We supply motors to a large builder of packaging machines, which reopens our price every year. It needs a 1.5 kW AC servo motor with a built-in holding brake and position encoder, for gearbox axes that index all day. Some axes are vertical, so the load must not fall when power fails. The machine must know the shaft's angle within the turn at switch-on.

This is a middle-priced product. Cost must be able to fall after launch without changes to the mounting or plugs. We need 20,000 a year.

We are a small-motor maker. Our winding machines cannot work inside a closed bore, and final assembly is by hand at benches, with fixtures.

The motor runs in a 40 °C room and is hosed down. Gearbox oil stands against its shaft side.

| Item | Target or limit |
|---|---|
| Continuous | 1.5 kW, 4.77 N m at 3,000 rpm |
| Peak | 14.3 N m up to 3,000 rpm; top speed 5,000 rpm |
| Drive | 380 to 480 V; 4.2 A rms, 18 A crest |
| Brake | holds at least 7 N m unpowered; releases at 24 V less 10% |
| Shaft load | 490 N radial at mid-length, 196 N axial toward the motor |
| Encoder | 1,048,576 counts a turn, 5 V serial |
| Rotor inertia | at most 3.5 kg cm² |
| Room | 210 mm behind the mounting face; 115 mm above the axis; otherwise within the flange's square |
| Mass | at most 6.5 kg |
| Sealing | IP67, except at the shaft |
| Mounting | 100 mm square flange; pilot 95 h7, 3 high; four 9 mm holes on a 115 mm circle |
| Shaft | 19 h6, tip 55 mm from the mounting face; keyway 6 wide, 45 long |
| Plugs, facing up | power: MIL-DTL-5015 size 24-11; encoder: JN2, ten-way |

**Design reasoning**

**What the brief loads**

The hardest cases are peak torque within 18 A, radial load on the overhung shaft, and holding a vertical load with a worn brake. Heat sets the materials. I expect the case to reach about 100 °C at rated load, so the winding is class F and the encoder's parts are rated for 125 °C. Metal that hot burns at a touch, so a yellow hot-surface warning is stuck on top of the frame, ahead of the power pedestal, and the manual has to tell the machine builder to keep the motor out of reach. On a side of the frame the label would stand outside the flange's square.

**1. Order along the shaft: bearing, motor, bearing with brake, encoder**

The front bearing sits as near the load as the shaft seal and a circlip allow. The rear bracket carries the brake, ahead of the rear bearing, and the encoder is last. Putting the encoder ahead of the brake loses: bracket and brake would have to come off before anyone could reach it. At the end, it is reached by removing a lid and one housing.

**2. A rotor sized by inertia**

Rotor and band measure 49.4 mm across, in a 50.4 mm bore, with a 55 mm stack. Rated torque needs a gap shear of 4.77 / (2π × 0.02495² × 0.055) = 22 kPa; peak needs 66 kPa. The core, with the shaft inside it, has ½ × 0.59 kg × 2.1² = 1.3 kg cm², and the magnets 0.164 kg × 2.26² = 0.84. Balance rings add about 0.42, and brake hub, friction disc, shaft ends and bearing rings about 0.5, which makes about 3.1. A 55 mm rotor could be shorter, but at equal torque inertia grows at least with diameter squared, to about 3.8, over the limit.

Ten poles face twelve teeth. Cogging then repeats every 6°, so the two magnet rows are offset by 3°. A 0.2 mm glass band holds the magnets. At 5,000 rpm each 8.2 g magnet pulls 51 N, which puts 10 × 51 / 2π / (0.2 × 27.1) = 15 MPa in the band; cured glass tape carries several hundred.

**3. A stator wound from outside**

Our winders cannot enter the bore, so a one-piece core is out. Twelve separate tooth segments could be wound, but the bore's roundness would then depend on twelve joints. I split the core into a star of twelve straight teeth, joined at the bore by 0.5 mm bridges, and a yoke pressed over their dovetails. One sheet thus sets the whole bore. The bridges leak flux, an estimated 3% of torque.

Bobbins of PPS-GF40 are wound on a spindle with 60 turns of 0.71 mm wire and slid on from outside. Four coils in series make a phase. Cold copper loss at 3.8 A is 3 × 3.8² × 4 × 0.38 = 66 W. One vacuum casting of epoxy fills the slots and covers the end windings and connection board.

**4. Holding a steel core in an aluminium frame**

The 92.16 mm core goes into a 92 mm bore. At 200 °C the frame opens by about 92 × 23.6e-6 × 180 = 0.39 mm, so the core drops in. At 100 °C aluminium has outgrown steel by 0.085 mm, and even the widest H7 bore keeps 0.04 mm of grip. One pin and notch set the angle.

**5. One fixed bearing, one floating**

The radial load acts 42 mm ahead of the front bearing's centre, and the bearings are 127 mm apart. The front takes 490 × 169 / 127 = 652 N, the rear 162 N. With 196 N of thrust the front bearing's equivalent load is about 750 N. A 6204 with a catalogue rating of 12.8 kN then has a fatigue life of (12,800 / 750)³ million turns, about 28,000 h at 3,000 rpm. Grease life at temperature is the likelier limit.

At the circlip groove, 19 mm across, the C45 shaft sees 490 × 33.7 / 673 = 25 MPa in bending and 11 MPa in torsion at peak torque. Even a notch factor of 4 on both gives √(100² + 3 × 44²) = 126 MPa, under half of the 280 MPa or so that C45 endures.

The frame outgrows the shaft by about 0.12 mm between bearings at 100 °C, so the rear 6203 must slide. Straight in aluminium its seat would open by 0.037 mm and the ring could creep. It therefore runs in a ground steel sleeve, pressed into the bracket, against a wave washer.

**6. A brake with two rubbing faces**

Six springs give 18 N/mm × 4.25 mm = 77 N each, 460 N in all. At a cautious friction of 0.3 and a mean radius of 29 mm, two faces hold 0.3 × 460 × 2 × 0.029 = 8.0 N m. One face would hold 4.0, which fails. The gap is 0.15 mm. A further 0.15 mm of wear costs 16 N and leaves 7.7 N m. Springs scatter, and a weak set could use up that margin and let a vertical load drop. Each set of six is therefore pressed to its fitted 12.65 mm on a load cell before it goes in, and rejected below 425 N. The weakest set allowed leaves 0.3 × (425 − 16) × 2 × 0.029 = 7.1 N m worn.

**7. Absolute angle from one glass disc**

Tracks of 512, 511 and 496 lines identify the angle within a turn; 512 lines interpolated 2,048 times give the required counts. The sensor stands 0.6 mm from the disc, located by two dowels. The disc hub is drawn onto a taper, and an M6 forcing thread removes it. Soft silicone bonds the glass, because aluminium grows more than glass.

**8. Keeping water out and leads short**

Round joints have 1.5 mm O-rings squeezed 23%; pedestal, lid and encoder receptacle have flat gaskets. Threads entered from outside are blind, or their screws carry seals. The shaft seal's spring side faces the gearbox oil.

Four M3 screws hold the power receptacle from inside, blind in an 8.2 mm roof. That room calls for a receptacle neck 4.8 mm longer than standard. The phase and brake leads rise through one frame window, whose rear and side edges the gasket covers. A service loop lets the pedestal be held aside while crimped pins are clicked in.

**Making it at 20,000 a year**

- Flange, rear bracket, encoder housing, lid, pedestal, encoder base: die-cast A380, drafted, with 0.4 mm stock on most machined faces.
- Frame: 6063-T6 extrusion, sawn and bored. A constant section gives the outer grooves without machining.
- Core sheets: stamped M400-50A, 0.5 mm, locked by half-sheared pegs.
- Balance rings and brake hub: sintered, bores sized.
- Brake body: turned and milled. Armature and fixed plate: blanked and ground.
- Bought: bearings, seals, magnets, glass disc, receptacles, warning label, screws and pins.

**Assembly and service**

1. Wind the bobbins, slide them on the star, press on the yoke, add separators and board.
2. Drop the stator into the hot frame along its pin; cast the resin.
3. Build and balance the rotor; fit it to flange and front bearing.
4. Guide the rotor in with a centre and a guide bar, against the magnets' pull.
5. Fit the bracket with its finished brake, then press on the rear bearing by its inner ring, with the shaft's tip on an anvil.
6. Build the encoder, close its housing, fit the pedestal and stick on the warning label.
7. Teach the encoder its angle to the magnets. A replacement encoder needs this again.

**Check against the brief**

- Continuous torque in a 40 °C room: to be tested; estimated at 3.8 A with hot magnets. The test has to include winding and encoder temperatures.
- Peak torque: to be tested. I estimate about 14.5 N m at 18 A, and about 362 V needed at 3,000 rpm against 380 V; both margins are thin. If either fails, the stack must grow and the turns be set anew.
- 5,000 rpm: to be tested. A cold motor on 380 V needs some field weakening.
- Brake holding: to be tested. I calculate 7.7 N m worn, at friction 0.3, and 7.1 N m with the weakest set of springs allowed, which is a thin margin. The gap's tolerance, the pockets' depth and the springs' settling when hot aren't in that sum: they must be worked out, and the 425 N limit raised to suit, before release. How far a vertical load sinks before the brake shuts: to be tested. Release at 21.6 V with a hot coil: to be tested. An upper limit on a set's force is missed so far: that test has to show the strongest set that a worn brake still releases, and the model doesn't have the limit yet.
- Shaft loads: met by calculation.
- Encoder counts, 5 V serial link and the angle at switch-on: to be tested.
- Inertia: met, about 3.1 kg cm² of 3.5.
- Room: met; 187 mm of 210 to the lid's screw heads, 103 mm of 115 above the axis, 100 mm square.
- Mass: met by estimate, about 5.7 kg of 6.5, though over my own 5.4 kg budget, so 0.3 kg has yet to come out.
- IP67, hosing down (IP67 doesn't cover jets), and the shaft seal against gearbox oil: to be tested, including ageing of the NBR seals near 100 °C. If they harden, they must become FKM.
- Mounting, shaft and encoder plug: met as drawn; pilot 95 h7, 3 high, four 9 mm holes on 115 mm, shaft 19 h6, 55 mm out, keyway 6 × 45, JN2.
- Power plug: met only if a supplier makes the long-neck receptacle, to be settled before the pedestal is tooled. A stock one would sit 4.8 mm low.
- Price, and its fall after launch behind the same mounting and plugs: not costed; quotes and bench times for 20,000 a year are needed. The receptacle's four inside screws are also awkward to reach and need a long magnetic bit.

design.py (build123d, millimetres) builds the pieces and their assembly, and ends with product, the parts list, where each made piece names the folder of its shop programs. Its other words: bodies: what moves as one, the first standing still; joins: how the copies of a body hold; joints: a tree, each at 0 in the pose drawn; after: joints that move first; stops: copies that meet at the end of a range; springs: their two ends; cables: drawn only; order: each copy with the way it comes from, and how far; show: about six seconds of the product at work; stands: false if it is held, hung or bolted down; mounted: what a wall, door or bench holds; in_place: wound, tied or threaded where it sits; yearly: how many are made in a year; spec: the ratings, loads, sizes and flows of such a product; drives: what moves each axis; tools: tool points with their payload; tolerances: datums, sizes and fits that matter, by piece. Part 1 of 3:

FILE: design.py
"""AC servo motor: 1.5 kW, 400 V class, 100 mm flange, with holding brake, oil seal and optical encoder."""

import functools
import math

from build123d import *


# Places along the motor are measured from the mounting face. Round pieces are built along their own z,
# with their x toward the motor's far side and their y up.

# ---------------------------------------------------------------- main sizes
SIDE = 100
AXIS_HEIGHT = SIDE / 2
FLANGE_T = 12
FRAME_END = 110.5
BRACKET_END = 142.5
HOUSING_END = 179.2
LID_END = 186.5
STOCK = 0.4  # on machined faces of die castings
LEAD_IN = 0.5
EDGE_BREAK = 0.3  # on cut edges that a hand meets; along the flange's rim, the frame's ends and the output keyway it is cut but not drawn
SPIGOT_PLAY = 0.04  # on diameter, off the spigot
PRESS = 0.03  # on diameter, on the shaft
BEARING_PRESS = 0.01  # k5
CORD, GLAND_W, GLAND_DEPTH = 1.5, 2, 1.15  # O-ring cord and its groove
GASKET_T, GASKET_SET = 1, 0.8  # flat gaskets, free and clamped
PITCH = {2: 0.4, 2.5: 0.45, 3: 0.5, 4: 0.7, 6: 1}  # ISO metric coarse
CLEARANCE = {2: 2.2, 2.5: 2.7, 3: 3.4, 4: 4.3}
DRILL_POINT = 140
REAMING, REAMER_ROOM = 0.2, 0.6  # what a reamer takes on diameter, and how much deeper the drill goes
SINK_D = 6.8  # for the head of ISO 10642 M3

# ---------------------------------------------------------------- front flange
CORNER_CLIP, CORNER_ROUND, FLANGE_DRAFT = 4.6, 1.5, 1.3
EAR_T = 10
PILOT_D, PILOT_H = 95, 3  # h7
BOLT_CIRCLE, BOLT_HOLE = 115, 9  # for M8 mounting bolts
RECESS_R, RECESS_FLOOR = 43.8, 2
BOSS_R, BOSS_FACE = 21.8, -2.2
FACE_RIB_W, FACE_RIB_TOP = 9, -0.6
TIE_ACROSS, TIE_OUT = 29, 45.3  # the four screws at each end of the frame stand like a pinwheel
NOTCH_W, NOTCH_DEPTH = 9.6, 5.3
WEB_T = 3.5
SPIGOT_L, SPIGOT_BORE_R, GLAND_START = 5, 43.6, 1.5
FRONT_HUB_R = 27.5
BACK_RIBS, BACK_RIB_W, BACK_RIB_TOP = 8, 2.2, 15
POCKET_R, POCKET_W, POCKET_ARC, POCKET_SPUR, POCKET_FLOORS = 48.2, 3.2, (22, 39), (41.2, 30), (3.5, 6.6)  # cored slots round the spigot
SEAL_OD, SEAL_W, SEAL_AT, SEAL_CHAMFER = 35, 7, -2, 1.2  # DIN 3760 A, 20 x 35 x 7; its spring side faces out, toward the oil of the driven gearbox
SEAL_TRACK_D, SEAL_TRACK_END = 19.9, 4.2  # within 20 h11 of DIN 3760, and 0.1 under the bearing's seat, so that the ring passes without scoring it
SEAL_STOP_D, SEAL_STOP_T, RING_RELIEF_D = 32, 1.3, 41
FRONT_BEARING, FRONT_BEARING_AT = (20, 47, 14, 28.6), 7.5  # 6204: bore, outside, width, inner ring
RETAINER_OD, RETAINER_T, RETAINER_NIP = 68, 3, 0.15  # the outer ring stands so far out of the hub, and the plate clamps it with about 2 kN
RETAINER_SCREW_R, RETAINER_BOSS_R, RETAINER_THREAD = 28.5, 3.2, 8
SHAFT_CLIP_T, SHAFT_CLIP_GROOVE, SHAFT_CLIP_SLOT = 1.2, 19, 1.3  # DIN 471, 20
FRONT_BEARING_END = FRONT_BEARING_AT + FRONT_BEARING[2]
FRONT_HUB_END = FRONT_BEARING_END - RETAINER_NIP

# ---------------------------------------------------------------- frame
FRAME_L = FRAME_END - FLANGE_T
RELIEF, RELIEF_CHAMFER = 33, 4.5  # corners are cut back for the mounting bolts
PANEL_HALF = 17
GROOVE_W, GROOVE_PITCH, GROOVE_TAPER = 3.8, 5.3, 0.3
GROOVE_DEPTHS = (3.4, 5.5, 7)  # outward from the side panel
FRAME_BORE, FRAME_REAR_BORE = 92, 91
WINDOW_AT, WINDOW_L, WINDOW_W, WINDOW_R = 97.2, 13, 28, 4.5  # for the leads
TIE_THREAD = 14
PIN_D, PIN_L, PIN_AT, PIN_HEIGHT = 3, 6, 70.5, 5.8  # pressed into a reamed hole with sealant; it guides the stator as that drops in
EARTH_AT = (69, 19)  # where the wall is so thick that the screw ends 1 mm short of the stator
DOWEL_AT, DOWEL_L, DOWEL_DEPTH = (55.4, -14.5), 8, 3.5  # a pedestal that is turned round lands on it
WARNING_AT, WARNING_R, WARNING_CORNER, WARNING_T = 31, 14.4, 1.5, 0.2  # a triangle of 25 on top, ahead of the pedestal; on a side it would leave the flange's square

# ---------------------------------------------------------------- stator
TEETH = 12
LAMINATION_T, LAMINATIONS = 0.5, 110
STACK_L = LAMINATIONS * LAMINATION_T
STACK_AT = 34
STACK_END = STACK_AT + STACK_L
# The core is split: a star of teeth takes the ready-wound bobbins from outside, and the yoke is pressed over its dovetails.
SHRINK_FIT = 0.16  # the frame goes on at 200 C; in an H7 bore 0.04 is left at 100 C, which holds over 200 N m, and the last goes at 140 C
STATOR_OD, STATOR_BORE = FRAME_BORE + SHRINK_FIT, 50.4
TOOTH_W, SHOE_BACK, YOKE_FACE, SLOT_CORNER = 8, 27.2, 40, 0.3
BRIDGE_W, BRIDGE_T = 2.5, 0.5  # from shoe to shoe; the bridges saturate, and cost 3% of the torque
DOVETAIL_NECK, DOVETAIL_HEAD, DOVETAIL_H, DOVETAIL_PRESS = 4, 4.8, 1.5, 0.05  # tight flanks draw each tooth against the yoke
PEG_D, PEG_H, PEG_PRESS = 1.5, 0.3, 0.02  # half-sheared pegs lock each sheet to the next in the die, which holds a pack's height within 0.25; the same punches strike every sheet of a pack, and pierce its last
TOOTH_PEG_R, YOKE_PEG_R = 34, 43.6
KEY_NOTCH_W, KEY_NOTCH_PLAY = PIN_D + 0.05, 0.2  # one notch, along which the pin slides: the stator goes in one way only
STATOR_TURN = 30 - math.degrees(math.asin(2 * PIN_HEIGHT / FRAME_BORE))
SLOT_SLOPE = math.tan(math.pi / TEETH)
BOBBIN_WALL, BOBBIN_PLAY, BOBBIN_END_PLAY, BOBBIN_LEAN, BOBBIN_FLARE = 0.9, 0.05, 0.4, 0.1, 0.06
BOBBIN_CAP, BOBBIN_CHEEK_H, BOBBIN_CHEEK_T, BOBBIN_EDGE = 1, 7.2, 0.9, 0.16
BOBBIN_FILLET = BOBBIN_WALL / 2  # in the hole's corners, which still clear the tallest pack, and at the roots of the cheeks
COIL_EDGE, COIL_BEND, WIRE_D = 0.45, BOBBIN_FILLET + BOBBIN_WALL, 0.7
COIL_NEAR, COIL_FAR = SHOE_BACK + BOBBIN_PLAY + BOBBIN_CHEEK_T, YOKE_FACE - BOBBIN_PLAY - BOBBIN_CHEEK_T
COIL_HALF, COIL_REACH = TOOTH_W / 2 + BOBBIN_PLAY + BOBBIN_WALL, STACK_L / 2 + BOBBIN_END_PLAY + BOBBIN_CAP
COIL_TURNS = 60  # wound in layers on a spindle; with hot magnets 4.77 N m at 3.8 A rms, and 14.3 N m at 3000 rpm within 18 A crest and 380 V
SEPARATOR_FROM, SEPARATOR_TO, SEPARATOR_T, SEPARATOR_L = 26, 41, 0.25, STACK_L + 2 * BOBBIN_CHEEK_H  # in each slot, between its two coils, up to the board
TAIL_OUT, TAIL_ACROSS, TAIL_HOLE, TAIL_PROUD = 35, 3.5, 1, 0.5
RING_BOARD_AT = STACK_END + BOBBIN_CHEEK_H
RING_BOARD_OD, RING_BOARD_ID, RING_BOARD_T = 86, 54, 2  # its tracks lie on inner layers, behind 3 mm of laminate and resin
LEAD_PAD_R, LEAD_PAD_STEP, LEAD_HOLE, LEAD_EXIT = 30.5, 18, 1.6, 2.6
POTTING_ID, POTTING_AT, POTTING_END = 51.2, STACK_AT - BOBBIN_CHEEK_H - 0.8, RING_BOARD_AT + RING_BOARD_T + 1.5

# ---------------------------------------------------------------- rotor
POLES, ROW_OFFSET = 10, 3
CORE_D, CORE_BORE = 42, 25
CORE_RIB_W, CORE_RIB_H = 1.3, 0.7
CORE_KEY_DEPTH, CORE_KEY_PLAY = 1.3, 0.2  # a tab of each lamination lies in a keyway of the shaft
CORE_PEG_R = 17
MAGNET_T, MAGNET_EDGE, MAGNET_SPAN, MAGNET_L = 3.5, 2.6, 32, 27.1  # 0.8 is left between the rows, and 0.1 with the shortest packs and the longest magnets
BAND_T = 0.2
BALANCE_OD, BALANCE_T, BALANCE_HOLE, BALANCE_CIRCLE = 48.6, 6, 4, 38
BALANCE_PRESS = 0.05  # the stainless rings grow more than the shaft, and stay tight on a hot rotor
BALANCE_BORE = CORE_BORE + PRESS - BALANCE_PRESS

# ---------------------------------------------------------------- brake
BRAKE_OD, BRAKE_BORE, BRAKE_T, BRAKE_AT, BRAKE_SPIGOT_L = 82, 24, 16, 117, 1.5
BRAKE_GROOVE_ID, BRAKE_GROOVE_OD, BRAKE_GROOVE_DEPTH, BRAKE_COIL_PLAY = 46, 64, 11, 0.3
BRAKE_SCREW_R, BRAKE_SCREW_TURN = 35.5, 30
LEAD_SLOT_W, LEAD_SLOT_DEPTH = 10, 8
SPRINGS, SPRING_R, SPRING_POCKET, SPRING_DEPTH = 6, 17.3, 7.4, 12.5
SPRING_OD, SPRING_WIRE, SPRING_COILS, SPRING_FREE = 7, 1.2, 6, 16.9  # 460 N in all; two faces at R29.1 hold 10.7 N m at the lining's friction of 0.4, and 8 at 0.3
AIR_GAP = 0.15  # within 0.03, by ground spacers and a faced disc; the hot coil at 21.6 V opens it up to 0.33, which leaves 0.15 for wear
ARMATURE_SHEET, ARMATURE_T = 5, 4.8  # as blanked and as ground; it carries the flux from pole to pole
FIXED_PLATE_SHEET, FIXED_PLATE_T = 3, 2.8
FIXED_PLATE_OD, FIXED_PLATE_BORE, FIXED_PLATE_LOBE = 68, 44.5, 5.6
LINING_OD, LINING_ID, LINING_T, LINING_RELIEF = 63, 53, 4, 0.3
LINING_BOSS_D, LINING_BOSS_L = 43, 2.5  # carries the spline forward, so that the hub can end 1.6 short of the armature
SPACER_D, SPACER_PLAY, SPACER_EDGE = 7, 0.3, 0.3
SPLINES, SPLINE_ROOT, SPLINE_TIP, SPLINE_W, SPLINE_PLAY = 12, 17, 19, 4.6, 0.15
SPLINE_LEAD, SPLINE_LAND = (1, 0.6), 0.2  # the tips lead into the friction disc: across, along
BRAKE_HUB_AT, BRAKE_HUB_L, BRAKE_HUB_BORE = 96.4, 14, 22
KEY_W, KEY_L, KEY_DEPTH, KEY_HUB_DEPTH = 6, 14, 3.5, 2.8  # DIN 6885
HUB_KEY_AT = BRAKE_HUB_AT + BRAKE_HUB_L / 2
SPRING_FITTED = SPRING_DEPTH + AIR_GAP
ARMATURE_AT = BRAKE_AT - AIR_GAP - ARMATURE_T
LINING_AT = ARMATURE_AT - LINING_T
SPACER_L = BRAKE_AT - LINING_AT
FIXED_PLATE_AT = LINING_AT - FIXED_PLATE_T

# ---------------------------------------------------------------- rear bracket
BRACKET_L = BRACKET_END - FRAME_END
BRACKET_GROWTH, BRACKET_FLAT_DRAFT = 0.7, 0.45  # ribs thicken toward the rear by their draft
BRACKET_FLOOR, BRACKET_MOUTH_R, BRACKET_FLOOR_R = 26.5, 43.1, 42.5
BRACKET_CORE, BRACKET_CORE_R = [(TIE_ACROSS, TIE_OUT), (19.5, TIE_OUT), (28.2, 40.5)], 2.7  # pockets in the thick corners
BRACKET_PIN, BRACKET_PIN_D = (39.3, 28.6), 4.8  # round cores behind the ribs
BRAKE_SEAT = BRAKE_AT + BRAKE_T - FRAME_END
BRAKE_BOSS_R, BRAKE_HEAD_D, BRAKE_HEAD_SEAT = 4.8, 7.6, 26
REAR_HUB_R, REAR_HUB_END = 25.5, 151
REAR_RECESS_D, REAR_RECESS_DEPTH = 80, 2
REAR_BEARING, REAR_BEARING_AT = (17, 40, 12, 24.4), 135.5  # 6203
WAVE_OD, WAVE_ID, WAVE_T, WAVE_HIGH, WAVE_FREE = 39.6, 33.2, 0.5, 1.9, 3.1  # three waves
WAVE_SUNK = 0.1  # it is drawn so far into each of its seats
BASE_SCREW_R, BASE_BOSS_R, BASE_THREAD = 25, 3.5, 7
HOUSING_SCREW, HOUSING_THREAD = (39, 22), 7
LOCK_WASHER = (4.1, 7.6, 0.9)  # DIN 127, M4
REAR_BEARING_END = REAR_BEARING_AT + REAR_BEARING[2]
SLEEVE_SEAT, SLEEVE_PRESS = 44, 0.08  # the floating ring slides in steel, which stays tight in the bracket at 100 C
SLEEVE_CLOSURE = 0.045  # the bore is ground so much over the bearing's size, and closes to a sliding fit as the sleeve is pressed in
SLEEVE_OD, SLEEVE_BORE = SLEEVE_SEAT + SLEEVE_PRESS, REAR_BEARING[1] + SLEEVE_CLOSURE
SLEEVE_AT, SLEEVE_END = BRAKE_AT + BRAKE_T + 0.2, REAR_BEARING_END + WAVE_HIGH

# ---------------------------------------------------------------- shaft
SHAFT_D, SHAFT_OUT = 19, 55  # h6
KEYWAY_L, KEYWAY_TURN = 45, 62  # for a 6 x 6 x 42 key
CENTRE_D, CENTRE_PILOT, CENTRE_DEPTH = 3.5, 1.6, 3.5
COLLAR_D, NECK_D, END_CENTRE_D = 27, 21.5, 5
TAPER_AT, TAPER_D, TAPER_SLOPE, SHAFT_END, END_THREAD = 149, 11, 1 / 10, 159, 10
JOURNAL_AT = -PILOT_H - 1

# ---------------------------------------------------------------- encoder
BOARD_T = 1.6
BASE_OD, BASE_T, BASE_BORE = 58.6, 4, 18
BASE_PILOT_L = REAR_HUB_END - REAR_BEARING_END - WAVE_HIGH
BASE_TOP = REAR_HUB_END + BASE_T
POST_D, POST_H, POST_R, POST_TURN = 5.4, 2, 24, 43
POST_PIN_R, POST_PIN_D, POST_PIN_L, POST_PIN_PLAY = 18.2, 2, 5, 0.05  # two dowels hold the sensor to the tracks within 0.1
HOLDER_SCREW_R, HOLDER_SCREW_TURN = 26, 60
HOLDER_H, HOLDER_SKIRT, HOLDER_WALL, HOLDER_PLAY, HOLDER_BOSS_D = 13, 1.5, 1.4, 0.15, 5.6
TRACK_R = 18  # where the light crosses the disc
LED_TUBE_D, LED_TUBE_L, LED_BORE, LED_SEAT_D, LED_SEAT_DEPTH, LED_ARM_W = 7.6, 5.6, 4.75, 5.6, 0.8, 5
LED_CAN_D, LED_RIM_D, LED_RIM_T, LED_CAN_H, LED_LENS_D, LED_H = 4.7, 5.4, 0.3, 4.5, 4, 5.5  # TO-46 with a collimating lens
DETECTOR_T, DETECTOR_ID, DETECTOR_OD, DETECTOR_SPAN = 1, 27, 56, 104
DETECTOR_AT = BASE_TOP + POST_H
SENSOR_H, SENSOR_GAP = 0.9, 0.6  # the gap scatters by 0.25; light within 2 degrees of parallel blurs the 0.22 pitch by 0.04
DISC_OD, DISC_T, DISC_PLAY = 42, 1, 0.2  # the play lets the pattern be centred before the glue cures
DISC_AT = DETECTOR_AT + DETECTOR_T + SENSOR_H + SENSOR_GAP
DISC_HUB_AT, DISC_HUB_END, DISC_HUB_D, DISC_HUB_FLOOR = 151.5, 163, 15, 3
DISC_FLANGE_D, DISC_FLANGE_T = 24, 2
TAPER_DRAW = 0.2  # how far the centre screw draws the hub up the taper
FORCING_THREAD = 6  # the M4 centre screw passes it; an M6 screw bears on the shaft's end and pushes the hub off
CENTRE_WASHER = (4.3, 12, 1.6)  # DIN 7349, M4
MAIN_BOARD_AT, MAIN_BOARD_OD, MAIN_BOARD_BORE = BASE_TOP + HOLDER_H, 62, 9
STACKER_R, STACKER_TURN, STACKER_PITCH, STACKER_ROWS, STACKER_HOLE = 24.5, 21, 1.27, 8, 0.65
STACKER_W, STACKER_BAR = 3.4, 1.5
STACKER_PIN, STACKER_TAIL, STACKER_SOCKET_H, STACKER_REACH = 0.4, 2.4, 4.3, 3.5  # the main board plugs on
LED_PITCH, LED_HOLE = 2.54, 0.7
SOCKET_UP, SOCKET, SOCKET_PITCH = 15, (12.7, 2, 6), 1.5  # Molex Pico-Lock, five ways; it lies on the board, its mouth up
PLUG_PROUD, PLUG_GRIP = 1.5, 0.04

# ---------------------------------------------------------------- encoder housing and lid
HOUSING_L = HOUSING_END - BRACKET_END
PLATE_T, PLATE_R = 7.5, 43.4
PLATE_CORNER = [(43.7, 25, 2), (40, 28.5, 1.5), (31, 33, 1), (31, 39.5, 1)]  # one quarter, with corner radii
BARREL_R, HUMP_R, HUMP_HALF = 39.7, 42.7, 28
PLATFORM_HALF, PLATFORM_TOP, PLATFORM_SETBACK, PLATFORM_WALL = 14.5, 49.3, 1.5, 2.5
LUG_W, LUG_OUT, LUG_SCREW_R = 9.2, 43, 38.4
HUMP_SCREW = (22.5, 30.5)
ROOM_R, ROOM_HALF, ROOM_TOP, ROOM_BOSS_R, ROOM_BOSS_L = 36.6, 11.4, 44, 4.7, 10
SHUT_OFF = 3.2  # degrees of draft on the front core, on which the core of the platform shuts
HOUSING_HEAD_D, HOUSING_HEAD_SEAT, HOUSING_SPIGOT_L = 6.2, 4.3, 1.8
LID_AT = HOUSING_END + GASKET_SET
LID_H = LID_END - LID_AT
LID_TOP_T, LID_SEAT, LID_HEAD_D, LID_THREAD = 2.4, 4.6, 6.6, 5.5
LID_LIP_L, LID_LIP_T, LID_LIP_PLAY, LID_ROOM_FILLET = 2.5, 2, 0.25, 0.8
HOUSING_GROWTH, LID_DRAFT, ROOM_DRAFT = 0.5, 0.3, 0.55  # by how much the drafted outlines change
SIGNAL_AT, SIGNAL_SCREW_PITCH, SIGNAL_HOLE = 164.7, 17, 12  # JN2 type receptacle
SIGNAL_FLANGE, SIGNAL_FLANGE_T, SIGNAL_BARREL_D, SIGNAL_TOP, SIGNAL_TAIL = 22.6, 2.7, 15, 59.7, 7.5
SIGNAL_THREAD, SIGNAL_RIB, SIGNAL_RIB_DEPTH = 5.2, (6, 4), 7.3  # blind in ribs under the roof, so that no water follows the screws in
SIGNAL_GASKET, SIGNAL_GASKET_CORNER, SIGNAL_GASKET_HOLE, LID_GASKET_HOLE = 26, 3, 3, 3.2

# ---------------------------------------------------------------- power pedestal
POWER_AT, POWER_TOP = 82.2, 103
PEDESTAL_H, PEDESTAL_CORNER, PEDESTAL_EDGE = 35, 3, 0.9
PEDESTAL_ROWS = [(0, -31.7, 28.3, 27), (6, -31.5, 28.2, 26.9), (20.5, -28.2, 28, 26.7), (PEDESTAL_H, -27.8, 27.8, 26.5)]  # height, front, rear, half width
POWER_L = 20.6  # the barrel, from its root to the mouth, MIL-DTL-5015 shell 24
POWER_NECK = 4.8  # a plain neck sets the flange so far behind the standard's place, under a roof that takes blind threads
PEDESTAL_BASE = SIDE + GASKET_SET
POWER_ROOT = AXIS_HEIGHT + POWER_TOP - POWER_L
POWER_SEAT = POWER_ROOT - POWER_NECK
PEDESTAL_SEAT = POWER_SEAT - PEDESTAL_BASE
PEDESTAL_ROOM = [(0, -29.1, 25.7, 24.4), (6, -28.9, 25.5, 24.2), (20, -25.6, 25, 23.7), (PEDESTAL_SEAT, -25.2, 24.6, 22.5)]  # the side walls close in on the receptacle's flange and clock it
PEDESTAL_SCREW, PEDESTAL_HOLE, PEDESTAL_HEAD_D, PEDESTAL_HEAD_DEPTH, PEDESTAL_THREAD = (23.2, 21.8), 3.5, 6.4, 1.4, 6.4
COLUMN_R, STOP_D = 2.9, 5.4  # a stop under each screw stands on the frame: it sets the gasket's squeeze and earths the pedestal
GASKET_PROUD, GASKET_WEB, GASKET_EYE, GASKET_STOP_HOLE = 0.5, 2.7, 4.8, STOP_D + 0.3
GROMMET_AT, GROMMET_LAP = 101.6, 1  # where the leads rise; the gasket laps over the window's edges, and holds the leads off them
POWER_THREAD, POWER_PITCH, POWER_CRESTS = 38.1, 25.4 / 18, 11  # 1 1/2-18 UNEF, MIL-DTL-5015 shell 24
POWER_FLANGE, POWER_FLANGE_T, POWER_HOLE_PITCH = 44.5, 3.2, 34.9
POWER_SCREW_THREAD = 5.6  # four M3 from inside, blind in the roof, so that no water follows them in
POWER_ROW, POWER_COLUMN, POWER_TAIL = 8.5, 9.5, 11  # layout 24-11

# ---------------------------------------------------------------- patterns
UP = (Align.CENTER, Align.CENTER, Align.MIN)
DOWN = (Align.CENTER, Align.CENTER, Align.MAX)


def turned(point, angle):
    """A point of the plane, turned about the origin; a corner radius after it is kept."""
    c, s = math.cos(math.radians(angle)), math.sin(math.radians(angle))
    return (point[0] * c - point[1] * s, point[0] * s + point[1] * c, *point[2:])


def polar(radius, count, start=0):
    return [turned((radius, 0), start + 360 * k / count) for k in range(count)]


def corners(x, y):
    return [(x, y), (-x, y), (-x, -y), (x, -y)]


TIE_SCREWS = [turned((TIE_ACROSS, TIE_OUT), 90 * k) for k in range(4)]
BOLT_HOLES = polar(BOLT_CIRCLE / 2, 4, 45)
RETAINER_SCREWS = polar(RETAINER_SCREW_R, 4, 180 / BACK_RIBS)
TOOTH_PEGS, YOKE_PEGS, CORE_PEGS = polar(TOOTH_PEG_R, TEETH // 2), polar(YOKE_PEG_R, 4, 180 / TEETH), polar(CORE_PEG_R, 4, 45)
BRAKE_SCREWS = polar(BRAKE_SCREW_R, 3, BRAKE_SCREW_TURN)
SPRING_PLACES = polar(SPRING_R, SPRINGS)
BALANCE_HOLES = polar(BALANCE_CIRCLE / 2, POLES)
BASE_SCREWS = polar(BASE_SCREW_R, 3)
HOLDER_SCREWS = polar(HOLDER_SCREW_R, 3, HOLDER_SCREW_TURN)
POSTS, POST_PINS = [[turned((r, 0), side * POST_TURN) for side in (1, -1)] for r in (POST_R, POST_PIN_R)]
HOUSING_SCREWS = corners(*HOUSING_SCREW)
LUG_TURNS = (0, 180, 270)
LID_SCREWS = [turned((LUG_SCREW_R, 0), turn) for turn in LUG_TURNS] + corners(*HUMP_SCREW)[:2]
SIGNAL_SCREWS = corners(SIGNAL_SCREW_PITCH / 2, SIGNAL_SCREW_PITCH / 2)
PEDESTAL_SCREWS = corners(*PEDESTAL_SCREW)
POWER_SCREWS = corners(POWER_HOLE_PITCH / 2, POWER_HOLE_PITCH / 2)
COIL_TAILS = [turned((TAIL_OUT, side * TAIL_ACROSS), 360 * k / TEETH) for k in range(TEETH) for side in (-1, 1)]
LEAD_PADS = [turned((LEAD_PAD_R, 0), 90 - STATOR_TURN + k * LEAD_PAD_STEP) for k in (-1, 0, 1)]
STACKER_GRID = [((column - 0.5) * STACKER_PITCH, ((STACKER_ROWS - 1) / 2 - row) * STACKER_PITCH) for row in range(STACKER_ROWS) for column in range(2)]
STACKER_PINS = [turned((STACKER_R + x, y), STACKER_TURN) for x, y in STACKER_GRID]
LED_LEGS = [(TRACK_R + side * LED_PITCH / 2, 0) for side in (-1, 1)]
POWER_PINS = [(row * POWER_ROW, column * POWER_COLUMN, 3.6 if row == 0 else 2.4) for row in (1, 0, -1) for column in (1, 0, -1)]  # A to I
SIGNAL_PINS = [((k - (count - 1) / 2) * 2.2, y) for y, count in ((2.2, 3), (0, 4), (-2.2, 3)) for k in range(count)]


# ---------------------------------------------------------------- sketches and features that several pieces share
def outline(points, plane=Plane.XY):
    """A sketch through (x, y) or (x, y, corner radius) points."""
    with BuildSketch(plane) as sketch:
        Polygon(*[p[:2] for p in points], align=None)
        for radius in sorted({p[2] for p in points if len(p) > 2}):
            fillet([sketch.vertices().sort_by_distance((p[0], p[1], 0))[0] for p in points if p[2:] == (radius,)], radius)
    return sketch.sketch


def section(points):
    """A half section through (radius, z) points, to revolve about z."""
    return outline(points, Plane.XZ)


def ring(inner_d, outer_d, start, end):
    return section([(inner_d / 2, start), (outer_d / 2, start), (outer_d / 2, end), (inner_d / 2, end)])


def plain_ring(inner_d, outer_d, height):
    with BuildPart() as part:
        revolve(ring(inner_d, outer_d, 0, height), Axis.Z)
    return part.part


def pilot_depth(d, thread):
    """How deep the tap drill's full diameter goes."""
    return thread + 1.6 * PITCH[d]


def point_length(d):
    return d / 2 / math.tan(math.radians(DRILL_POINT / 2))


@functools.cache
def tapped_hole(d, thread):
    """The room of a blind tapped hole, from z = 0 down."""
    core, depth = d - PITCH[d], pilot_depth(d, thread)
    with BuildPart() as hole:
        revolve(section([(0, 0), (d / 2, 0), (d / 2, -thread), (core / 2, -thread), (core / 2, -depth), (0, -depth - point_length(core))]), Axis.Z)
    return hole.part


@functools.cache
def reamed_hole(d, depth):
    """The room of a blind hole for a dowel, from z = 0 down."""
    core, drilled = d - REAMING, depth + REAMER_ROOM
    with BuildPart() as hole:
        revolve(section([(0, 0), (d / 2, 0), (d / 2, -depth), (core / 2, -depth), (core / 2, -drilled), (0, -drilled - point_length(core))]), Axis.Z)
    return hole.part


def lamination(sketch, pegs, last):
    """One sheet of a pack. The last has holes in place of pegs, and so parts the pack from the next."""
    with BuildPart() as sheet:
        extrude(sketch, LAMINATION_T)
        with Locations(*pegs):
            Cylinder(PEG_D / 2, LAMINATION_T if last else PEG_H, align=UP, mode=Mode.SUBTRACT)
        if not last:
            with Locations(*at_height(pegs, LAMINATION_T)):
                Cylinder((PEG_D + PEG_PRESS) / 2, PEG_H, align=UP)
    return sheet.part


def at_height(places, z, facing=1):
    """Locations on a face at z that looks up (1) or down (-1)."""
    return [Location((x, y, z), (0 if facing > 0 else 180, 0, 0)) for x, y in places]


def spigot_profile(bore, root, way):
    """A spigot with its O-ring groove, from the root at z to the tip, which lies the given way along z."""
    r, floor = (bore - SPIGOT_PLAY) / 2, bore / 2 - GLAND_DEPTH
    steps = [(r, 0), (r, GLAND_START), (floor, GLAND_START), (floor, GLAND_START + GLAND_W), (r, GLAND_START + GLAND_W), (r, SPIGOT_L - LEAD_IN), (r - LEAD_IN, SPIGOT_L)]
    return [(radius, root + way * z) for radius, z in steps]


def frame_profile(half=SIDE / 2, growth=0.0, grooved=True):
    """The outline that frame and rear bracket share. One rib of each side is a land for a screw."""
    relief, bend = RELIEF + growth, RELIEF + growth + RELIEF_CHAMFER
    side = [(half, -relief, 0.4)]
    for way, k in [(-1, 1), (-1, 0), (1, 0), (1, 1), (1, 2)] if grooved else []:
        middle, mouth = way * (PANEL_HALF + GROOVE_W / 2 + k * GROOVE_PITCH), GROOVE_W / 2 - growth
        floor, root = SIDE / 2 - GROOVE_DEPTHS[k] + growth, mouth - GROOVE_TAPER
        side += [(half, middle - mouth, 0.4), (floor, middle - root, 0.8), (floor, middle + root, 0.8), (half, middle + mouth, 0.4)]
    side += [(half, relief, 0.4), (bend, relief, 1), (relief, bend, 1), (relief, half, 0.4), (-relief, half, 0.4), (-relief, bend, 1), (-bend, relief, 1)]
    return side + [turned(p, 180) for p in side]


# ---------------------------------------------------------------- front flange
def flange_core_profile():
    """The cored bore of the flange, from the front to the rear."""
    seal, seat, stop = SEAL_OD / 2 - STOCK, FRONT_BEARING[1] / 2 - STOCK, SEAL_STOP_D / 2 - STOCK
    near, far = SEAL_AT + SEAL_W - STOCK, FRONT_BEARING_AT + STOCK
    return [(seal + 0.1, BOSS_FACE), (seal - 0.3, near), (stop, near), (stop - 0.2, far), (seat - 0.6, far), (seat + 0.1, FRONT_HUB_END + STOCK)]


def flange_pockets():
    """What is cored out of the thick corners, under the frame"""
    first, last = POCKET_ARC
    arc = Edge.make_circle(POCKET_R, start_angle=first, end_angle=last)
    with BuildPart() as pockets:
        for start, floor in zip((0, -first - last), POCKET_FLOORS):  # less deep behind the screws
            with BuildSketch(Plane.XY.offset(FLANGE_T + STOCK)):
                for k in range(4):
                    SlotArc(arc, POCKET_W, rotation=start + 90 * k)
            extrude(amount=floor - FLANGE_T - STOCK, taper=3.5)
        with BuildSketch(Plane.XY.offset(FLANGE_T + STOCK)):  # a spur toward each ear
            for k in range(4):
                SlotArc(Edge.make_line(turned((POCKET_R, 0), last), POCKET_SPUR), POCKET_W - 0.2, rotation=90 * k)
        extrude(amount=POCKET_FLOORS[0] + 0.5 - FLANGE_T - STOCK, taper=3.5)
    return pockets.part


@functools.cache
def flange_casting():
    half, web = SIDE / 2, RECESS_FLOOR + WEB_T
    pilot, spigot, tip = PILOT_D / 2 + STOCK, FRAME_BORE / 2 + STOCK, FLANGE_T + SPIGOT_L + STOCK
    clipped = [turned(p, 90 * k) for k in range(4) for p in ((half, half - CORNER_CLIP, CORNER_ROUND), (half - CORNER_CLIP, half, CORNER_ROUND))]
    with BuildPart() as casting:
        extrude(outline(clipped, Plane.XY.offset(EAR_T)), -EAR_T - STOCK, taper=FLANGE_DRAFT)
        extrude(outline(frame_profile(grooved=False), Plane.XY.offset(EAR_T)), FLANGE_T - EAR_T + STOCK, taper=2)
        Cylinder(RECESS_R + 1, 4 * FLANGE_T, mode=Mode.SUBTRACT)
        revolve(section([  # boss, recess, pilot, spigot, web and bearing hub
            *flange_core_profile()[::-1], (BOSS_R, BOSS_FACE, 0.5), (BOSS_R + 0.4, RECESS_FLOOR, 1), (RECESS_R - 0.5, RECESS_FLOOR, 1.8), (RECESS_R, -PILOT_H - STOCK),
            (pilot - 0.1, -PILOT_H - STOCK), (pilot + 0.1, -STOCK), (pilot + 0.1, FLANGE_T + STOCK), (spigot + 0.1, FLANGE_T + STOCK), (spigot - 0.1, tip),
            (SPIGOT_BORE_R, tip), (SPIGOT_BORE_R - 0.6, web, 1.5), (FRONT_HUB_R + 0.8, web, 1.5), (FRONT_HUB_R, FRONT_HUB_END + STOCK)]), Axis.Z)
        top, root = FACE_RIB_W / 2 - 0.3, FACE_RIB_W / 2 + 0.7
        for k in range(4):  # wide ribs in the recess
            plane = Plane.YZ.rotated((0, 0, 45 + 90 * k)).offset(BOSS_R - 1.5)
            extrude(outline([(-root, RECESS_FLOOR + 1), (-top, FACE_RIB_TOP, 0.8), (top, FACE_RIB_TOP, 0.8), (root, RECESS_FLOOR + 1)], plane), RECESS_R - BOSS_R + 2)
        top, root = BACK_RIB_W / 2, BACK_RIB_W / 2 + 0.55
        for k in range(BACK_RIBS):  # ribs from hub to rim
            plane = Plane.YZ.rotated((0, 0, 360 * (k + 0.5) / BACK_RIBS)).offset(FRONT_HUB_R - 1)
            extrude(outline([(-root, web - 1), (root, web - 1), (top, BACK_RIB_TOP, 0.8), (-top, BACK_RIB_TOP, 0.8)], plane), SPIGOT_BORE_R - FRONT_HUB_R + 2)
        with Locations(*at_height(RETAINER_SCREWS, web - 1)):  # bosses for the retainer
            Cone(RETAINER_BOSS_R + 0.6, RETAINER_BOSS_R, FRONT_HUB_END + STOCK - web + 1, align=UP)
        with BuildSketch(Plane.XY.offset(NOTCH_DEPTH)):  # notches for the screw heads
            with PolarLocations(0, 4):
                with Locations((TIE_ACROSS, TIE_OUT + NOTCH_W / 2)):
                    SlotCenterToCenter(NOTCH_W, NOTCH_W - 0.6, rotation=90)
        extrude(amount=-NOTCH_DEPTH - STOCK, taper=-3.2, mode=Mode.SUBTRACT)
        add(flange_pockets(), mode=Mode.SUBTRACT)
        with Locations(*at_height(BOLT_HOLES, -STOCK)):
            Cone(BOLT_HOLE / 2 - 0.2, BOLT_HOLE / 2 - 0.75, EAR_T + STOCK, align=UP, mode=Mode.SUBTRACT)
    return casting.part


def flange_front_profile():
    return [(PILOT_D / 2 - LEAD_IN, -PILOT_H), (PILOT_D / 2, -PILOT_H + LEAD_IN), (PILOT_D / 2, 0)]


def flange_recess_profile():
    return [(RECESS_R + EDGE_BREAK, -PILOT_H), (RECESS_R, -PILOT_H + EDGE_BREAK)]


def flange_seal_profile():
    return [(SEAL_OD / 2 + SEAL_CHAMFER, BOSS_FACE), (SEAL_OD / 2, BOSS_FACE + SEAL_CHAMFER), (SEAL_OD / 2, SEAL_AT + SEAL_W)]


def flange_seat_profile():
    seat, relief = FRONT_BEARING[1] / 2, SEAL_AT + SEAL_W + SEAL_STOP_T
    return [(seat + LEAD_IN, FRONT_HUB_END), (seat, FRONT_HUB_END - LEAD_IN), (seat, FRONT_BEARING_AT), (RING_RELIEF_D / 2, FRONT_BEARING_AT),
            (RING_RELIEF_D / 2, relief), (SEAL_STOP_D / 2, relief), (SEAL_STOP_D / 2, SEAL_AT + SEAL_W)]


def make_front_flange():
    tip, beyond = FLANGE_T + SPIGOT_L, FRONT_HUB_END + 1
    with BuildPart() as flange:
        add(flange_casting())
        revolve(section([(RECESS_R - 1, -PILOT_H - 1), (RECESS_R - 1, -PILOT_H + EDGE_BREAK + 1), flange_recess_profile()[0], *flange_front_profile(), (SIDE, 0), (SIDE, -PILOT_H - 1)]), Axis.Z, mode=Mode.SUBTRACT)
        revolve(section([(SIDE, FLANGE_T), *spigot_profile(FRAME_BORE, FLANGE_T, 1), (SPIGOT_BORE_R - 2, tip), (SPIGOT_BORE_R - 2, tip + 1), (SIDE, tip + 1)]), Axis.Z, mode=Mode.SUBTRACT)
        revolve(section([(0, BOSS_FACE), *flange_seal_profile(), *flange_seat_profile()[::-1], (RETAINER_OD / 2, FRONT_HUB_END), (RETAINER_OD / 2, beyond), (0, beyond)]), Axis.Z, mode=Mode.SUBTRACT)
        with Locations(*at_height(RETAINER_SCREWS, FRONT_HUB_END)):
            add(tapped_hole(3, RETAINER_THREAD), mode=Mode.SUBTRACT)
        with Locations(*at_height(BOLT_HOLES, 0, -1), *at_height(BOLT_HOLES, EAR_T)):
            CounterSinkHole(BOLT_HOLE / 2, BOLT_HOLE / 2 + EDGE_BREAK, EAR_T, counter_sink_angle=90)
        with Locations(*TIE_SCREWS):
            Hole(CLEARANCE[4] / 2)
    return flange.part


def make_bearing_retainer():
    with BuildPart() as retainer:
        revolve(ring(RING_RELIEF_D, RETAINER_OD, 0, RETAINER_T), Axis.Z)
        with Locations(*at_height(RETAINER_SCREWS, RETAINER_T)):
            CounterSinkHole(CLEARANCE[3] / 2, SINK_D / 2, counter_sink_angle=90)
    return retainer.part


# ---------------------------------------------------------------- frame
def frame_bore_profile():
    """From the front end to the rear; the stator stops on the step."""
    front, rear, step = FRAME_BORE / 2, FRAME_REAR_BORE / 2, STACK_END - FLANGE_T
    return [(front + 0.4, 0), (front, 1), (front, step), (rear, step), (rear, FRAME_L - 1), (rear + 0.4, FRAME_L)]


def make_frame():
    top = Plane((0, SIDE / 2, -FLANGE_T), x_dir=(0, 0, 1), z_dir=(0, 1, 0))  # x along the motor, y across it
    with BuildPart() as frame:
        extrude(outline(frame_profile()), FRAME_L)
        revolve(section([(0, 0), *frame_bore_profile(), (0, FRAME_L)]), Axis.Z, mode=Mode.SUBTRACT)
        with Locations(*at_height(TIE_SCREWS, 0, -1), *at_height(TIE_SCREWS, FRAME_L)):
            add(tapped_hole(4, TIE_THREAD), mode=Mode.SUBTRACT)
        with BuildSketch(top):
            with Locations((WINDOW_AT, 0)):
                RectangleRounded(WINDOW_L, WINDOW_W, WINDOW_R)
            with Locations(EARTH_AT):
                Circle(4 / 2)
        extrude(amount=-SIDE / 8, mode=Mode.SUBTRACT)
        with Locations(*[top.location * Pos(POWER_AT + x, y) for x, y in PEDESTAL_SCREWS]):
            add(tapped_hole(3, PEDESTAL_THREAD), mode=Mode.SUBTRACT)
        with Locations(Location((-SIDE / 2, PIN_HEIGHT, PIN_AT - FLANGE_T), (0, 90, 0))):
            Cylinder(PIN_D / 2, PIN_L, align=UP, mode=Mode.SUBTRACT)
        with Locations(top.location * Pos(*DOWEL_AT)):
            add(reamed_hole(PIN_D, DOWEL_DEPTH), mode=Mode.SUBTRACT)
    return frame.part


# ---------------------------------------------------------------- stator
def round_the_stator(half):
    """An outline from the points of half a tooth pitch, which end at the tooth's middle line."""
    pitch = half + [(x, -y, r) for x, y, r in half[::-1]]
    points = [turned(p, 360 * k / TEETH) for k in range(TEETH) for p in pitch]
    return [p for p, before in zip(points, [points[-1], *points]) if math.dist(p[:2], before[:2]) > 0.01]


def dovetail(press=0.0):
    return [(YOKE_FACE, (press - DOVETAIL_NECK) / 2, SLOT_CORNER), (YOKE_FACE + DOVETAIL_H, (press - DOVETAIL_HEAD) / 2, SLOT_CORNER)]


def star_profile():
    bridge = turned((STATOR_BORE / 2 + BRIDGE_T, BRIDGE_W / 2, SLOT_CORNER), -180 / TEETH)
    return round_the_stator([bridge, (SHOE_BACK, -TOOTH_W / 2, SLOT_CORNER), (YOKE_FACE, -TOOTH_W / 2, SLOT_CORNER), *dovetail()])


def yoke_profile():
    """The inside of the yoke."""
    return round_the_stator([(YOKE_FACE, -YOKE_FACE * SLOT_SLOPE, SLOT_CORNER), *dovetail(DOVETAIL_PRESS)])


def key_notch_profile():
    """It lies in line with the pin."""
    floor, rim, low, high = PIN_L + KEY_NOTCH_PLAY - SIDE / 2, -STATOR_OD / 2 - 0.5, PIN_HEIGHT - KEY_NOTCH_W / 2, PIN_HEIGHT + KEY_NOTCH_W / 2
    return [turned(p, -STATOR_TURN) for p in [(rim, high), (rim, low), (floor, low, SLOT_CORNER), (floor, high, SLOT_CORNER)]]


@functools.cache
def star_sketch():
    teeth = outline(star_profile())
    with BuildSketch() as sketch:
        add(teeth)
        Circle(STATOR_BORE / 2, mode=Mode.SUBTRACT)
    return sketch.sketch


@functools.cache
def yoke_sketch():
    inside, notch = outline(yoke_profile()), outline(key_notch_profile())
    with BuildSketch() as sketch:
        Circle(STATOR_OD / 2)
        add([inside, notch], mode=Mode.SUBTRACT)
    return sketch.sketch


def make_stator_lamination():
    return lamination(star_sketch(), TOOTH_PEGS, last=False)


def make_stator_end_lamination():
    return lamination(star_sketch(), TOOTH_PEGS, last=True)


def make_yoke_lamination():
    return lamination(yoke_sketch(), YOKE_PEGS, last=False)


def make_yoke_end_lamination():
    return lamination(yoke_sketch(), YOKE_PEGS, last=True)


def cheek_profile(back, face, lean=0.0):
    """A cheek of the bobbin, seen along the motor; the face that bears the coil falls off by lean."""
    edge = lambda out, side: (out, side * (out * SLOT_SLOPE - BOBBIN_EDGE))
    rim = face + math.copysign(lean, back - face)
    points = [edge(back, 1), edge(back, -1), edge(rim, -1), *[(face, 0)] * bool(lean), edge(rim, 1)]
    return points if back < face else points[::-1]


def tooth_room():
    """The hole of the bobbin, which widens toward both ends."""
    with BuildPart() as room:
        for out, flare in ((COIL_NEAR - BOBBIN_CHEEK_T, BOBBIN_FLARE), ((COIL_NEAR + COIL_FAR) / 2, 0), (COIL_FAR + BOBBIN_CHEEK_T, BOBBIN_FLARE)):
            with BuildSketch(Plane.YZ.offset(out)):
                RectangleRounded(TOOTH_W + 2 * (BOBBIN_PLAY + flare), STACK_L + 2 * (BOBBIN_END_PLAY + flare), BOBBIN_FILLET + flare)
        loft(ruled=True)
    return room.part

@functools.cache
def make_bobbin():
    """A closed tube with two cheeks, on the axis of the stator; z = 0 is the middle of the stack."""
    shoulder = COIL_REACH - BOBBIN_LEAN / 2
    end = [(COIL_HALF, shoulder, COIL_BEND), (0, COIL_REACH), (-COIL_HALF, shoulder, COIL_BEND)]
    with BuildPart() as bobbin:
        extrude(outline(end + [turned(p, 180) for p in end], Plane.YZ.offset(COIL_NEAR - 0.4)), COIL_FAR - COIL_NEAR + 0.8)
        for face, way in ((COIL_NEAR, -1), (COIL_FAR, 1)):
            extrude(outline(cheek_profile(face + way * BOBBIN_CHEEK_T, face, BOBBIN_LEAN)), STACK_L / 2 + BOBBIN_CHEEK_H, both=True)
        split(bisect_by=Plane.XZ)  # the roots of the cheeks are rounded on one side of the parting, and mirrored
        tube = [face for face in bobbin.faces() if face.bounding_box().size.X > COIL_FAR - COIL_NEAR - 0.1 and face.bounding_box().size.Y > 0.1]
        fillet([edge for face in tube for edge in face.edges() if edge.bounding_box().size.X < 1], BOBBIN_FILLET)
        mirror(about=Plane.XZ)
        add(tooth_room(), mode=Mode.SUBTRACT)
    return bobbin.part


@functools.cache
def coil_body():
    """The outside of one winding, with its two ends."""
    with BuildPart() as body:
        for out in (COIL_NEAR, COIL_FAR):
            build = out * SLOT_SLOPE - COIL_EDGE - COIL_HALF
            with BuildSketch(Plane.YZ.offset(out)):
                RectangleRounded(2 * (COIL_HALF + build), 2 * (COIL_REACH + build), COIL_BEND + build)
        loft(ruled=True)
        with Locations(*at_height(COIL_TAILS[:2], COIL_REACH + 1)):
            Cylinder(WIRE_D / 2, STACK_L / 2 + BOBBIN_CHEEK_H + RING_BOARD_T + TAIL_PROUD - COIL_REACH - 1, align=UP)
    return body.part


def make_stator_coil():
    with BuildPart() as coil:
        add(coil_body())
        with BuildSketch(Plane.YZ.offset(COIL_NEAR)):
            RectangleRounded(2 * COIL_HALF, 2 * COIL_REACH, COIL_BEND)
        extrude(amount=COIL_FAR - COIL_NEAR, mode=Mode.SUBTRACT)
        fillet([edge for face in coil.faces().filter_by(Plane.YZ) for edge in face.inner_wires()[0].edges()], BOBBIN_FILLET)
    return coil.part


def separator_profile():
    return [(x, y, 1) for x, y in corners((SEPARATOR_TO - SEPARATOR_FROM) / 2, SEPARATOR_L / 2)]


def make_phase_separator():
    with BuildPart() as separator:
        extrude(outline(separator_profile()), SEPARATOR_T)
    return separator.part


def in_slot(turn):
    """Stands a separator in the slot at that angle; z = 0 is the middle of the stack."""
    return Rot(0, 0, turn) * Pos((SEPARATOR_FROM + SEPARATOR_TO) / 2, SEPARATOR_T / 2) * Rot(90, 0, 0)


def make_potting():
    """One vacuum cast in the frame: round both end windings, through the slots and over the board; z = 0 is the middle of the stack."""
    # The films of resin between bobbins and iron are not drawn
    middle, half = STACK_AT + STACK_L / 2, STACK_L / 2
    bridge = turned((STATOR_BORE / 2 + BRIDGE_T, BRIDGE_W / 2), -180 / TEETH)
    side = [turned(p, 180 / TEETH) for p in [bridge, (SHOE_BACK, -TOOTH_W / 2), (YOKE_FACE, -TOOTH_W / 2)]]
    slot = [(x, -y) for x, y in side] + [(YOKE_FACE / math.cos(math.pi / TEETH), 0)] + side[::-1]
    with BuildPart() as winding:
        add(coil_body())
        for back, face in ((SHOE_BACK, COIL_NEAR), (YOKE_FACE, COIL_FAR)):
            extrude(outline(cheek_profile(back, face)), half + BOBBIN_CHEEK_H, both=True)
    separator = make_phase_separator().moved(in_slot(0))
    with BuildPart() as web:
        extrude(outline(slot), half, both=True)
    with BuildPart() as potting:
        revolve(ring(POTTING_ID, FRAME_BORE, POTTING_AT - middle, -half), Axis.Z)
        revolve(ring(POTTING_ID, FRAME_REAR_BORE, half, POTTING_END - middle), Axis.Z)
        with PolarLocations(0, TEETH, 180 / TEETH):
            add(web.part)
        with PolarLocations(0, TEETH):
            add(winding.part, mode=Mode.SUBTRACT)
        with PolarLocations(0, TEETH, 180 / TEETH):
            add(separator, mode=Mode.SUBTRACT)
        revolve(ring(RING_BOARD_ID, RING_BOARD_OD, RING_BOARD_AT - middle, RING_BOARD_AT + RING_BOARD_T - middle), Axis.Z, mode=Mode.SUBTRACT)
        with Locations(*at_height(LEAD_PADS, POTTING_END - middle)):  # where the sleeved leads come out
            Cylinder(LEAD_EXIT / 2, POTTING_END - RING_BOARD_AT - RING_BOARD_T, align=DOWN, mode=Mode.SUBTRACT)
    return potting.part


def make_connection_board():
    with BuildPart() as board:
        with BuildSketch():
            Circle(RING_BOARD_OD / 2)
            Circle(RING_BOARD_ID / 2, mode=Mode.SUBTRACT)
            with Locations(*COIL_TAILS):
                Circle(TAIL_HOLE / 2, mode=Mode.SUBTRACT)
            with Locations(*LEAD_PADS):
                Circle(LEAD_HOLE / 2, mode=Mode.SUBTRACT)
        extrude(amount=RING_BOARD_T)
    return board.part


# ---------------------------------------------------------------- rotor
def taper_r(x):
    return (TAPER_D - (x - TAPER_AT) * TAPER_SLOPE) / 2


SHAFT_SEATS = [  # ground: diameter, from, to
    (SHAFT_D, -SHAFT_OUT, JOURNAL_AT),
    (SEAL_TRACK_D, JOURNAL_AT, SEAL_TRACK_END),
    (FRONT_BEARING[0] + BEARING_PRESS, SEAL_TRACK_END, FRONT_BEARING_END),
    (CORE_BORE + PRESS, STACK_AT - BALANCE_T, BRAKE_HUB_AT),
    (BRAKE_HUB_BORE + PRESS, BRAKE_HUB_AT, BRAKE_HUB_AT + BRAKE_HUB_L + 1),
    (REAR_BEARING[0] + BEARING_PRESS, REAR_BEARING_AT, TAPER_AT),
]
KEYWAYS = {  # seat, depth, from, to; the first two run out at the end of their seat
    "output": (SHAFT_D, KEY_DEPTH, -SHAFT_OUT - KEY_W, KEYWAY_L - SHAFT_OUT),
    "core": (CORE_BORE, CORE_KEY_DEPTH, STACK_AT - KEY_W / 2, BRAKE_HUB_AT + KEY_W / 2),
    "brake": (BRAKE_HUB_BORE, KEY_DEPTH, HUB_KEY_AT - KEY_L / 2, HUB_KEY_AT + KEY_L / 2),
}


def shaft_profiles(stock=0.0):
    """The front and the rear half, each from its end to the collar, with stock on the ground seats."""
    output, track, journal, core, hub, rear = [(d / 2 + stock, start, end) for d, start, end in SHAFT_SEATS]
    collar, neck, c = COLLAR_D / 2, NECK_D / 2, LEAD_IN
    front = [(output[0] - c, output[1]), (output[0], output[1] + c), (output[0], output[2]), (track[0], track[1] + 1.5), (track[0], track[2]),
             (journal[0], journal[1] + c), (journal[0], journal[2]), (collar - c, journal[2]), (collar, journal[2] + c)]
    back = [(taper_r(SHAFT_END) + stock - c, SHAFT_END), (taper_r(SHAFT_END - c) + stock, SHAFT_END - c), (taper_r(TAPER_AT) + stock, TAPER_AT),
            (rear[0] - c, rear[2]), (rear[0], rear[2] - c), (rear[0], rear[1]), (neck - 0.2, rear[1]), (neck, rear[1] - 0.2), (neck, hub[2]), (hub[0], hub[2] - 1), (hub[0], hub[1]),
            (core[0] - c, core[2]), (core[0], core[2] - 2 * c), (core[0], core[1]), (collar - 0.2, core[1]), (collar, core[1] - 0.2)]
    return front, back


def make_shaft():
    """z = 0 lies in the mounting face; the keyways look along +x."""
    front, back = shaft_profiles()
    tip, cone = -SHAFT_OUT, (CENTRE_D - CENTRE_PILOT) / 2 / math.tan(math.radians(30))
    centre = [(0, tip + CENTRE_DEPTH + point_length(CENTRE_PILOT)), (CENTRE_PILOT / 2, tip + CENTRE_DEPTH), (CENTRE_PILOT / 2, tip + cone), (CENTRE_D / 2, tip)]
    with BuildPart() as shaft:
        revolve(section([*centre, *front, *back[::-1], (0, SHAFT_END)]), Axis.Z)
        revolve(ring(SHAFT_CLIP_GROOVE, COLLAR_D, FRONT_BEARING_AT - SHAFT_CLIP_SLOT, FRONT_BEARING_AT), Axis.Z, mode=Mode.SUBTRACT)
        for d, depth, start, end in KEYWAYS.values():
            with BuildSketch(Plane.YZ.offset(d / 2 - depth)):
                with Locations((0, (start + end) / 2)):
                    SlotOverall(end - start, KEY_W, rotation=90)
            extrude(amount=KEY_W, mode=Mode.SUBTRACT)
        with Locations((0, 0, SHAFT_END)):
            add(tapped_hole(4, END_THREAD), mode=Mode.SUBTRACT)
            Cone(0, END_CENTRE_D / 2, END_CENTRE_D / 2 / math.tan(math.radians(30)), align=DOWN, mode=Mode.SUBTRACT)  # for the tailstock
    return shaft.part


def rotor_core_sketch():
    """The poles lie half the rows' offset beside the tab; the second pack is turned over."""
    with BuildSketch() as sketch:
        Circle(CORE_D / 2)
        with PolarLocations(CORE_D / 2, POLES, 180 / POLES - ROW_OFFSET / 2):  # ribs that space the magnets
            RectangleRounded(2 * CORE_RIB_H, CORE_RIB_W, SLOT_CORNER)
    return sketch.sketch


def rotor_bore_sketch():
    with BuildSketch() as sketch:
        Circle(CORE_BORE / 2)
        with Locations((CORE_BORE / 2, 0)):
            RectangleRounded(2 * (CORE_KEY_DEPTH - CORE_KEY_PLAY), KEY_W - CORE_KEY_PLAY, SLOT_CORNER, mode=Mode.SUBTRACT)
    return sketch.sketch


def rotor_sketch():
    core, bore = rotor_core_sketch(), rotor_bore_sketch()
    with BuildSketch() as sketch:
        add(core)
        add(bore, mode=Mode.SUBTRACT)
    return sketch.sketch


def make_rotor_lamination():
    return lamination(rotor_sketch(), CORE_PEGS, last=False)


def make_rotor_end_lamination():
    return lamination(rotor_sketch(), CORE_PEGS, last=True)


def make_magnet():
    base, edge = CORE_D / 2, CORE_D / 2 + MAGNET_EDGE
    ends = lambda r: [turned((r, 0), side * MAGNET_SPAN / 2) for side in (-1, 1)]
    with BuildPart() as magnet:
        with BuildSketch():
            with BuildLine():
                ThreePointArc(ends(base)[0], (base, 0), ends(base)[1])
                ThreePointArc(ends(edge)[0], (base + MAGNET_T, 0), ends(edge)[1])
                for inner, outer in zip(ends(base), ends(edge)):
                    Line(inner, outer)
            make_face()
        extrude(amount=MAGNET_L)
    return magnet.part


def make_magnet_band():
    return plain_ring(CORE_D + 2 * MAGNET_T, CORE_D + 2 * (MAGNET_T + BAND_T), STACK_L)


def make_balance_ring():
    with BuildPart() as balance:
        revolve(ring(BALANCE_BORE, BALANCE_OD, 0, BALANCE_T), Axis.Z)
        with Locations(*BALANCE_HOLES):  # single ones are opened up to balance the rotor
            Hole(BALANCE_HOLE / 2)
    return balance.part


# ---------------------------------------------------------------- brake
def brake_body_profile():
    """The back of the body, from the spigot's tip to the rim."""
    spigot, tip = (REAR_BEARING[1] - SPIGOT_PLAY) / 2, BRAKE_T + BRAKE_SPIGOT_L
    return [(spigot - LEAD_IN, tip), (spigot, tip - LEAD_IN), (spigot, BRAKE_T), (BRAKE_OD / 2 - LEAD_IN, BRAKE_T), (BRAKE_OD / 2, BRAKE_T - LEAD_IN)]


def make_brake_body():
    """z = 0 is the pole face."""
    with BuildPart() as body:
        revolve(section([(BRAKE_BORE / 2, 0), (BRAKE_BORE / 2, BRAKE_T + BRAKE_SPIGOT_L), *brake_body_profile(), (BRAKE_OD / 2, LEAD_IN), (BRAKE_OD / 2 - LEAD_IN, 0)]), Axis.Z)
        revolve(ring(BRAKE_GROOVE_ID, BRAKE_GROOVE_OD, 0, BRAKE_GROOVE_DEPTH), Axis.Z, mode=Mode.SUBTRACT)
        with Locations(*SPRING_PLACES):
            Cylinder(SPRING_POCKET / 2, SPRING_DEPTH, align=UP, mode=Mode.SUBTRACT)
        with Locations((0, BRAKE_SCREW_R)):
            Box(LEAD_SLOT_W, BRAKE_OD / 2 - BRAKE_GROOVE_ID / 2, LEAD_SLOT_DEPTH, align=UP, mode=Mode.SUBTRACT)
        with Locations(*BRAKE_SCREWS):
            Hole(4 / 2)
    return body.part


def make_brake_coil():
    return plain_ring(BRAKE_GROOVE_ID + BRAKE_COIL_PLAY, BRAKE_GROOVE_OD - BRAKE_COIL_PLAY, BRAKE_GROOVE_DEPTH - 0.5)


def make_brake_spring():
    return plain_ring(SPRING_OD - 2 * SPRING_WIRE, SPRING_OD, SPRING_FITTED)


def armature_notches():
    """Slots (width, inner end, outer end): three that the spacers guide, and one for the leads."""
    guides = [(SPACER_D + SPACER_PLAY, BRAKE_SCREW_R, BRAKE_SCREW_TURN + 120 * k) for k in range(3)]
    return [(w, turned((r, 0), turn), turned((r + 6, 0), turn)) for w, r, turn in [*guides, (LEAD_SLOT_W + 2, BRAKE_OD / 2 - 1, 90)]]


def make_armature():
    with BuildPart() as armature:
        with BuildSketch():
            Circle(BRAKE_OD / 2)
            Circle(BRAKE_BORE / 2, mode=Mode.SUBTRACT)
            for width, inner, outer in armature_notches():
                SlotArc(Edge.make_line(inner, outer), width, mode=Mode.SUBTRACT)
        extrude(amount=ARMATURE_T)
    return armature.part
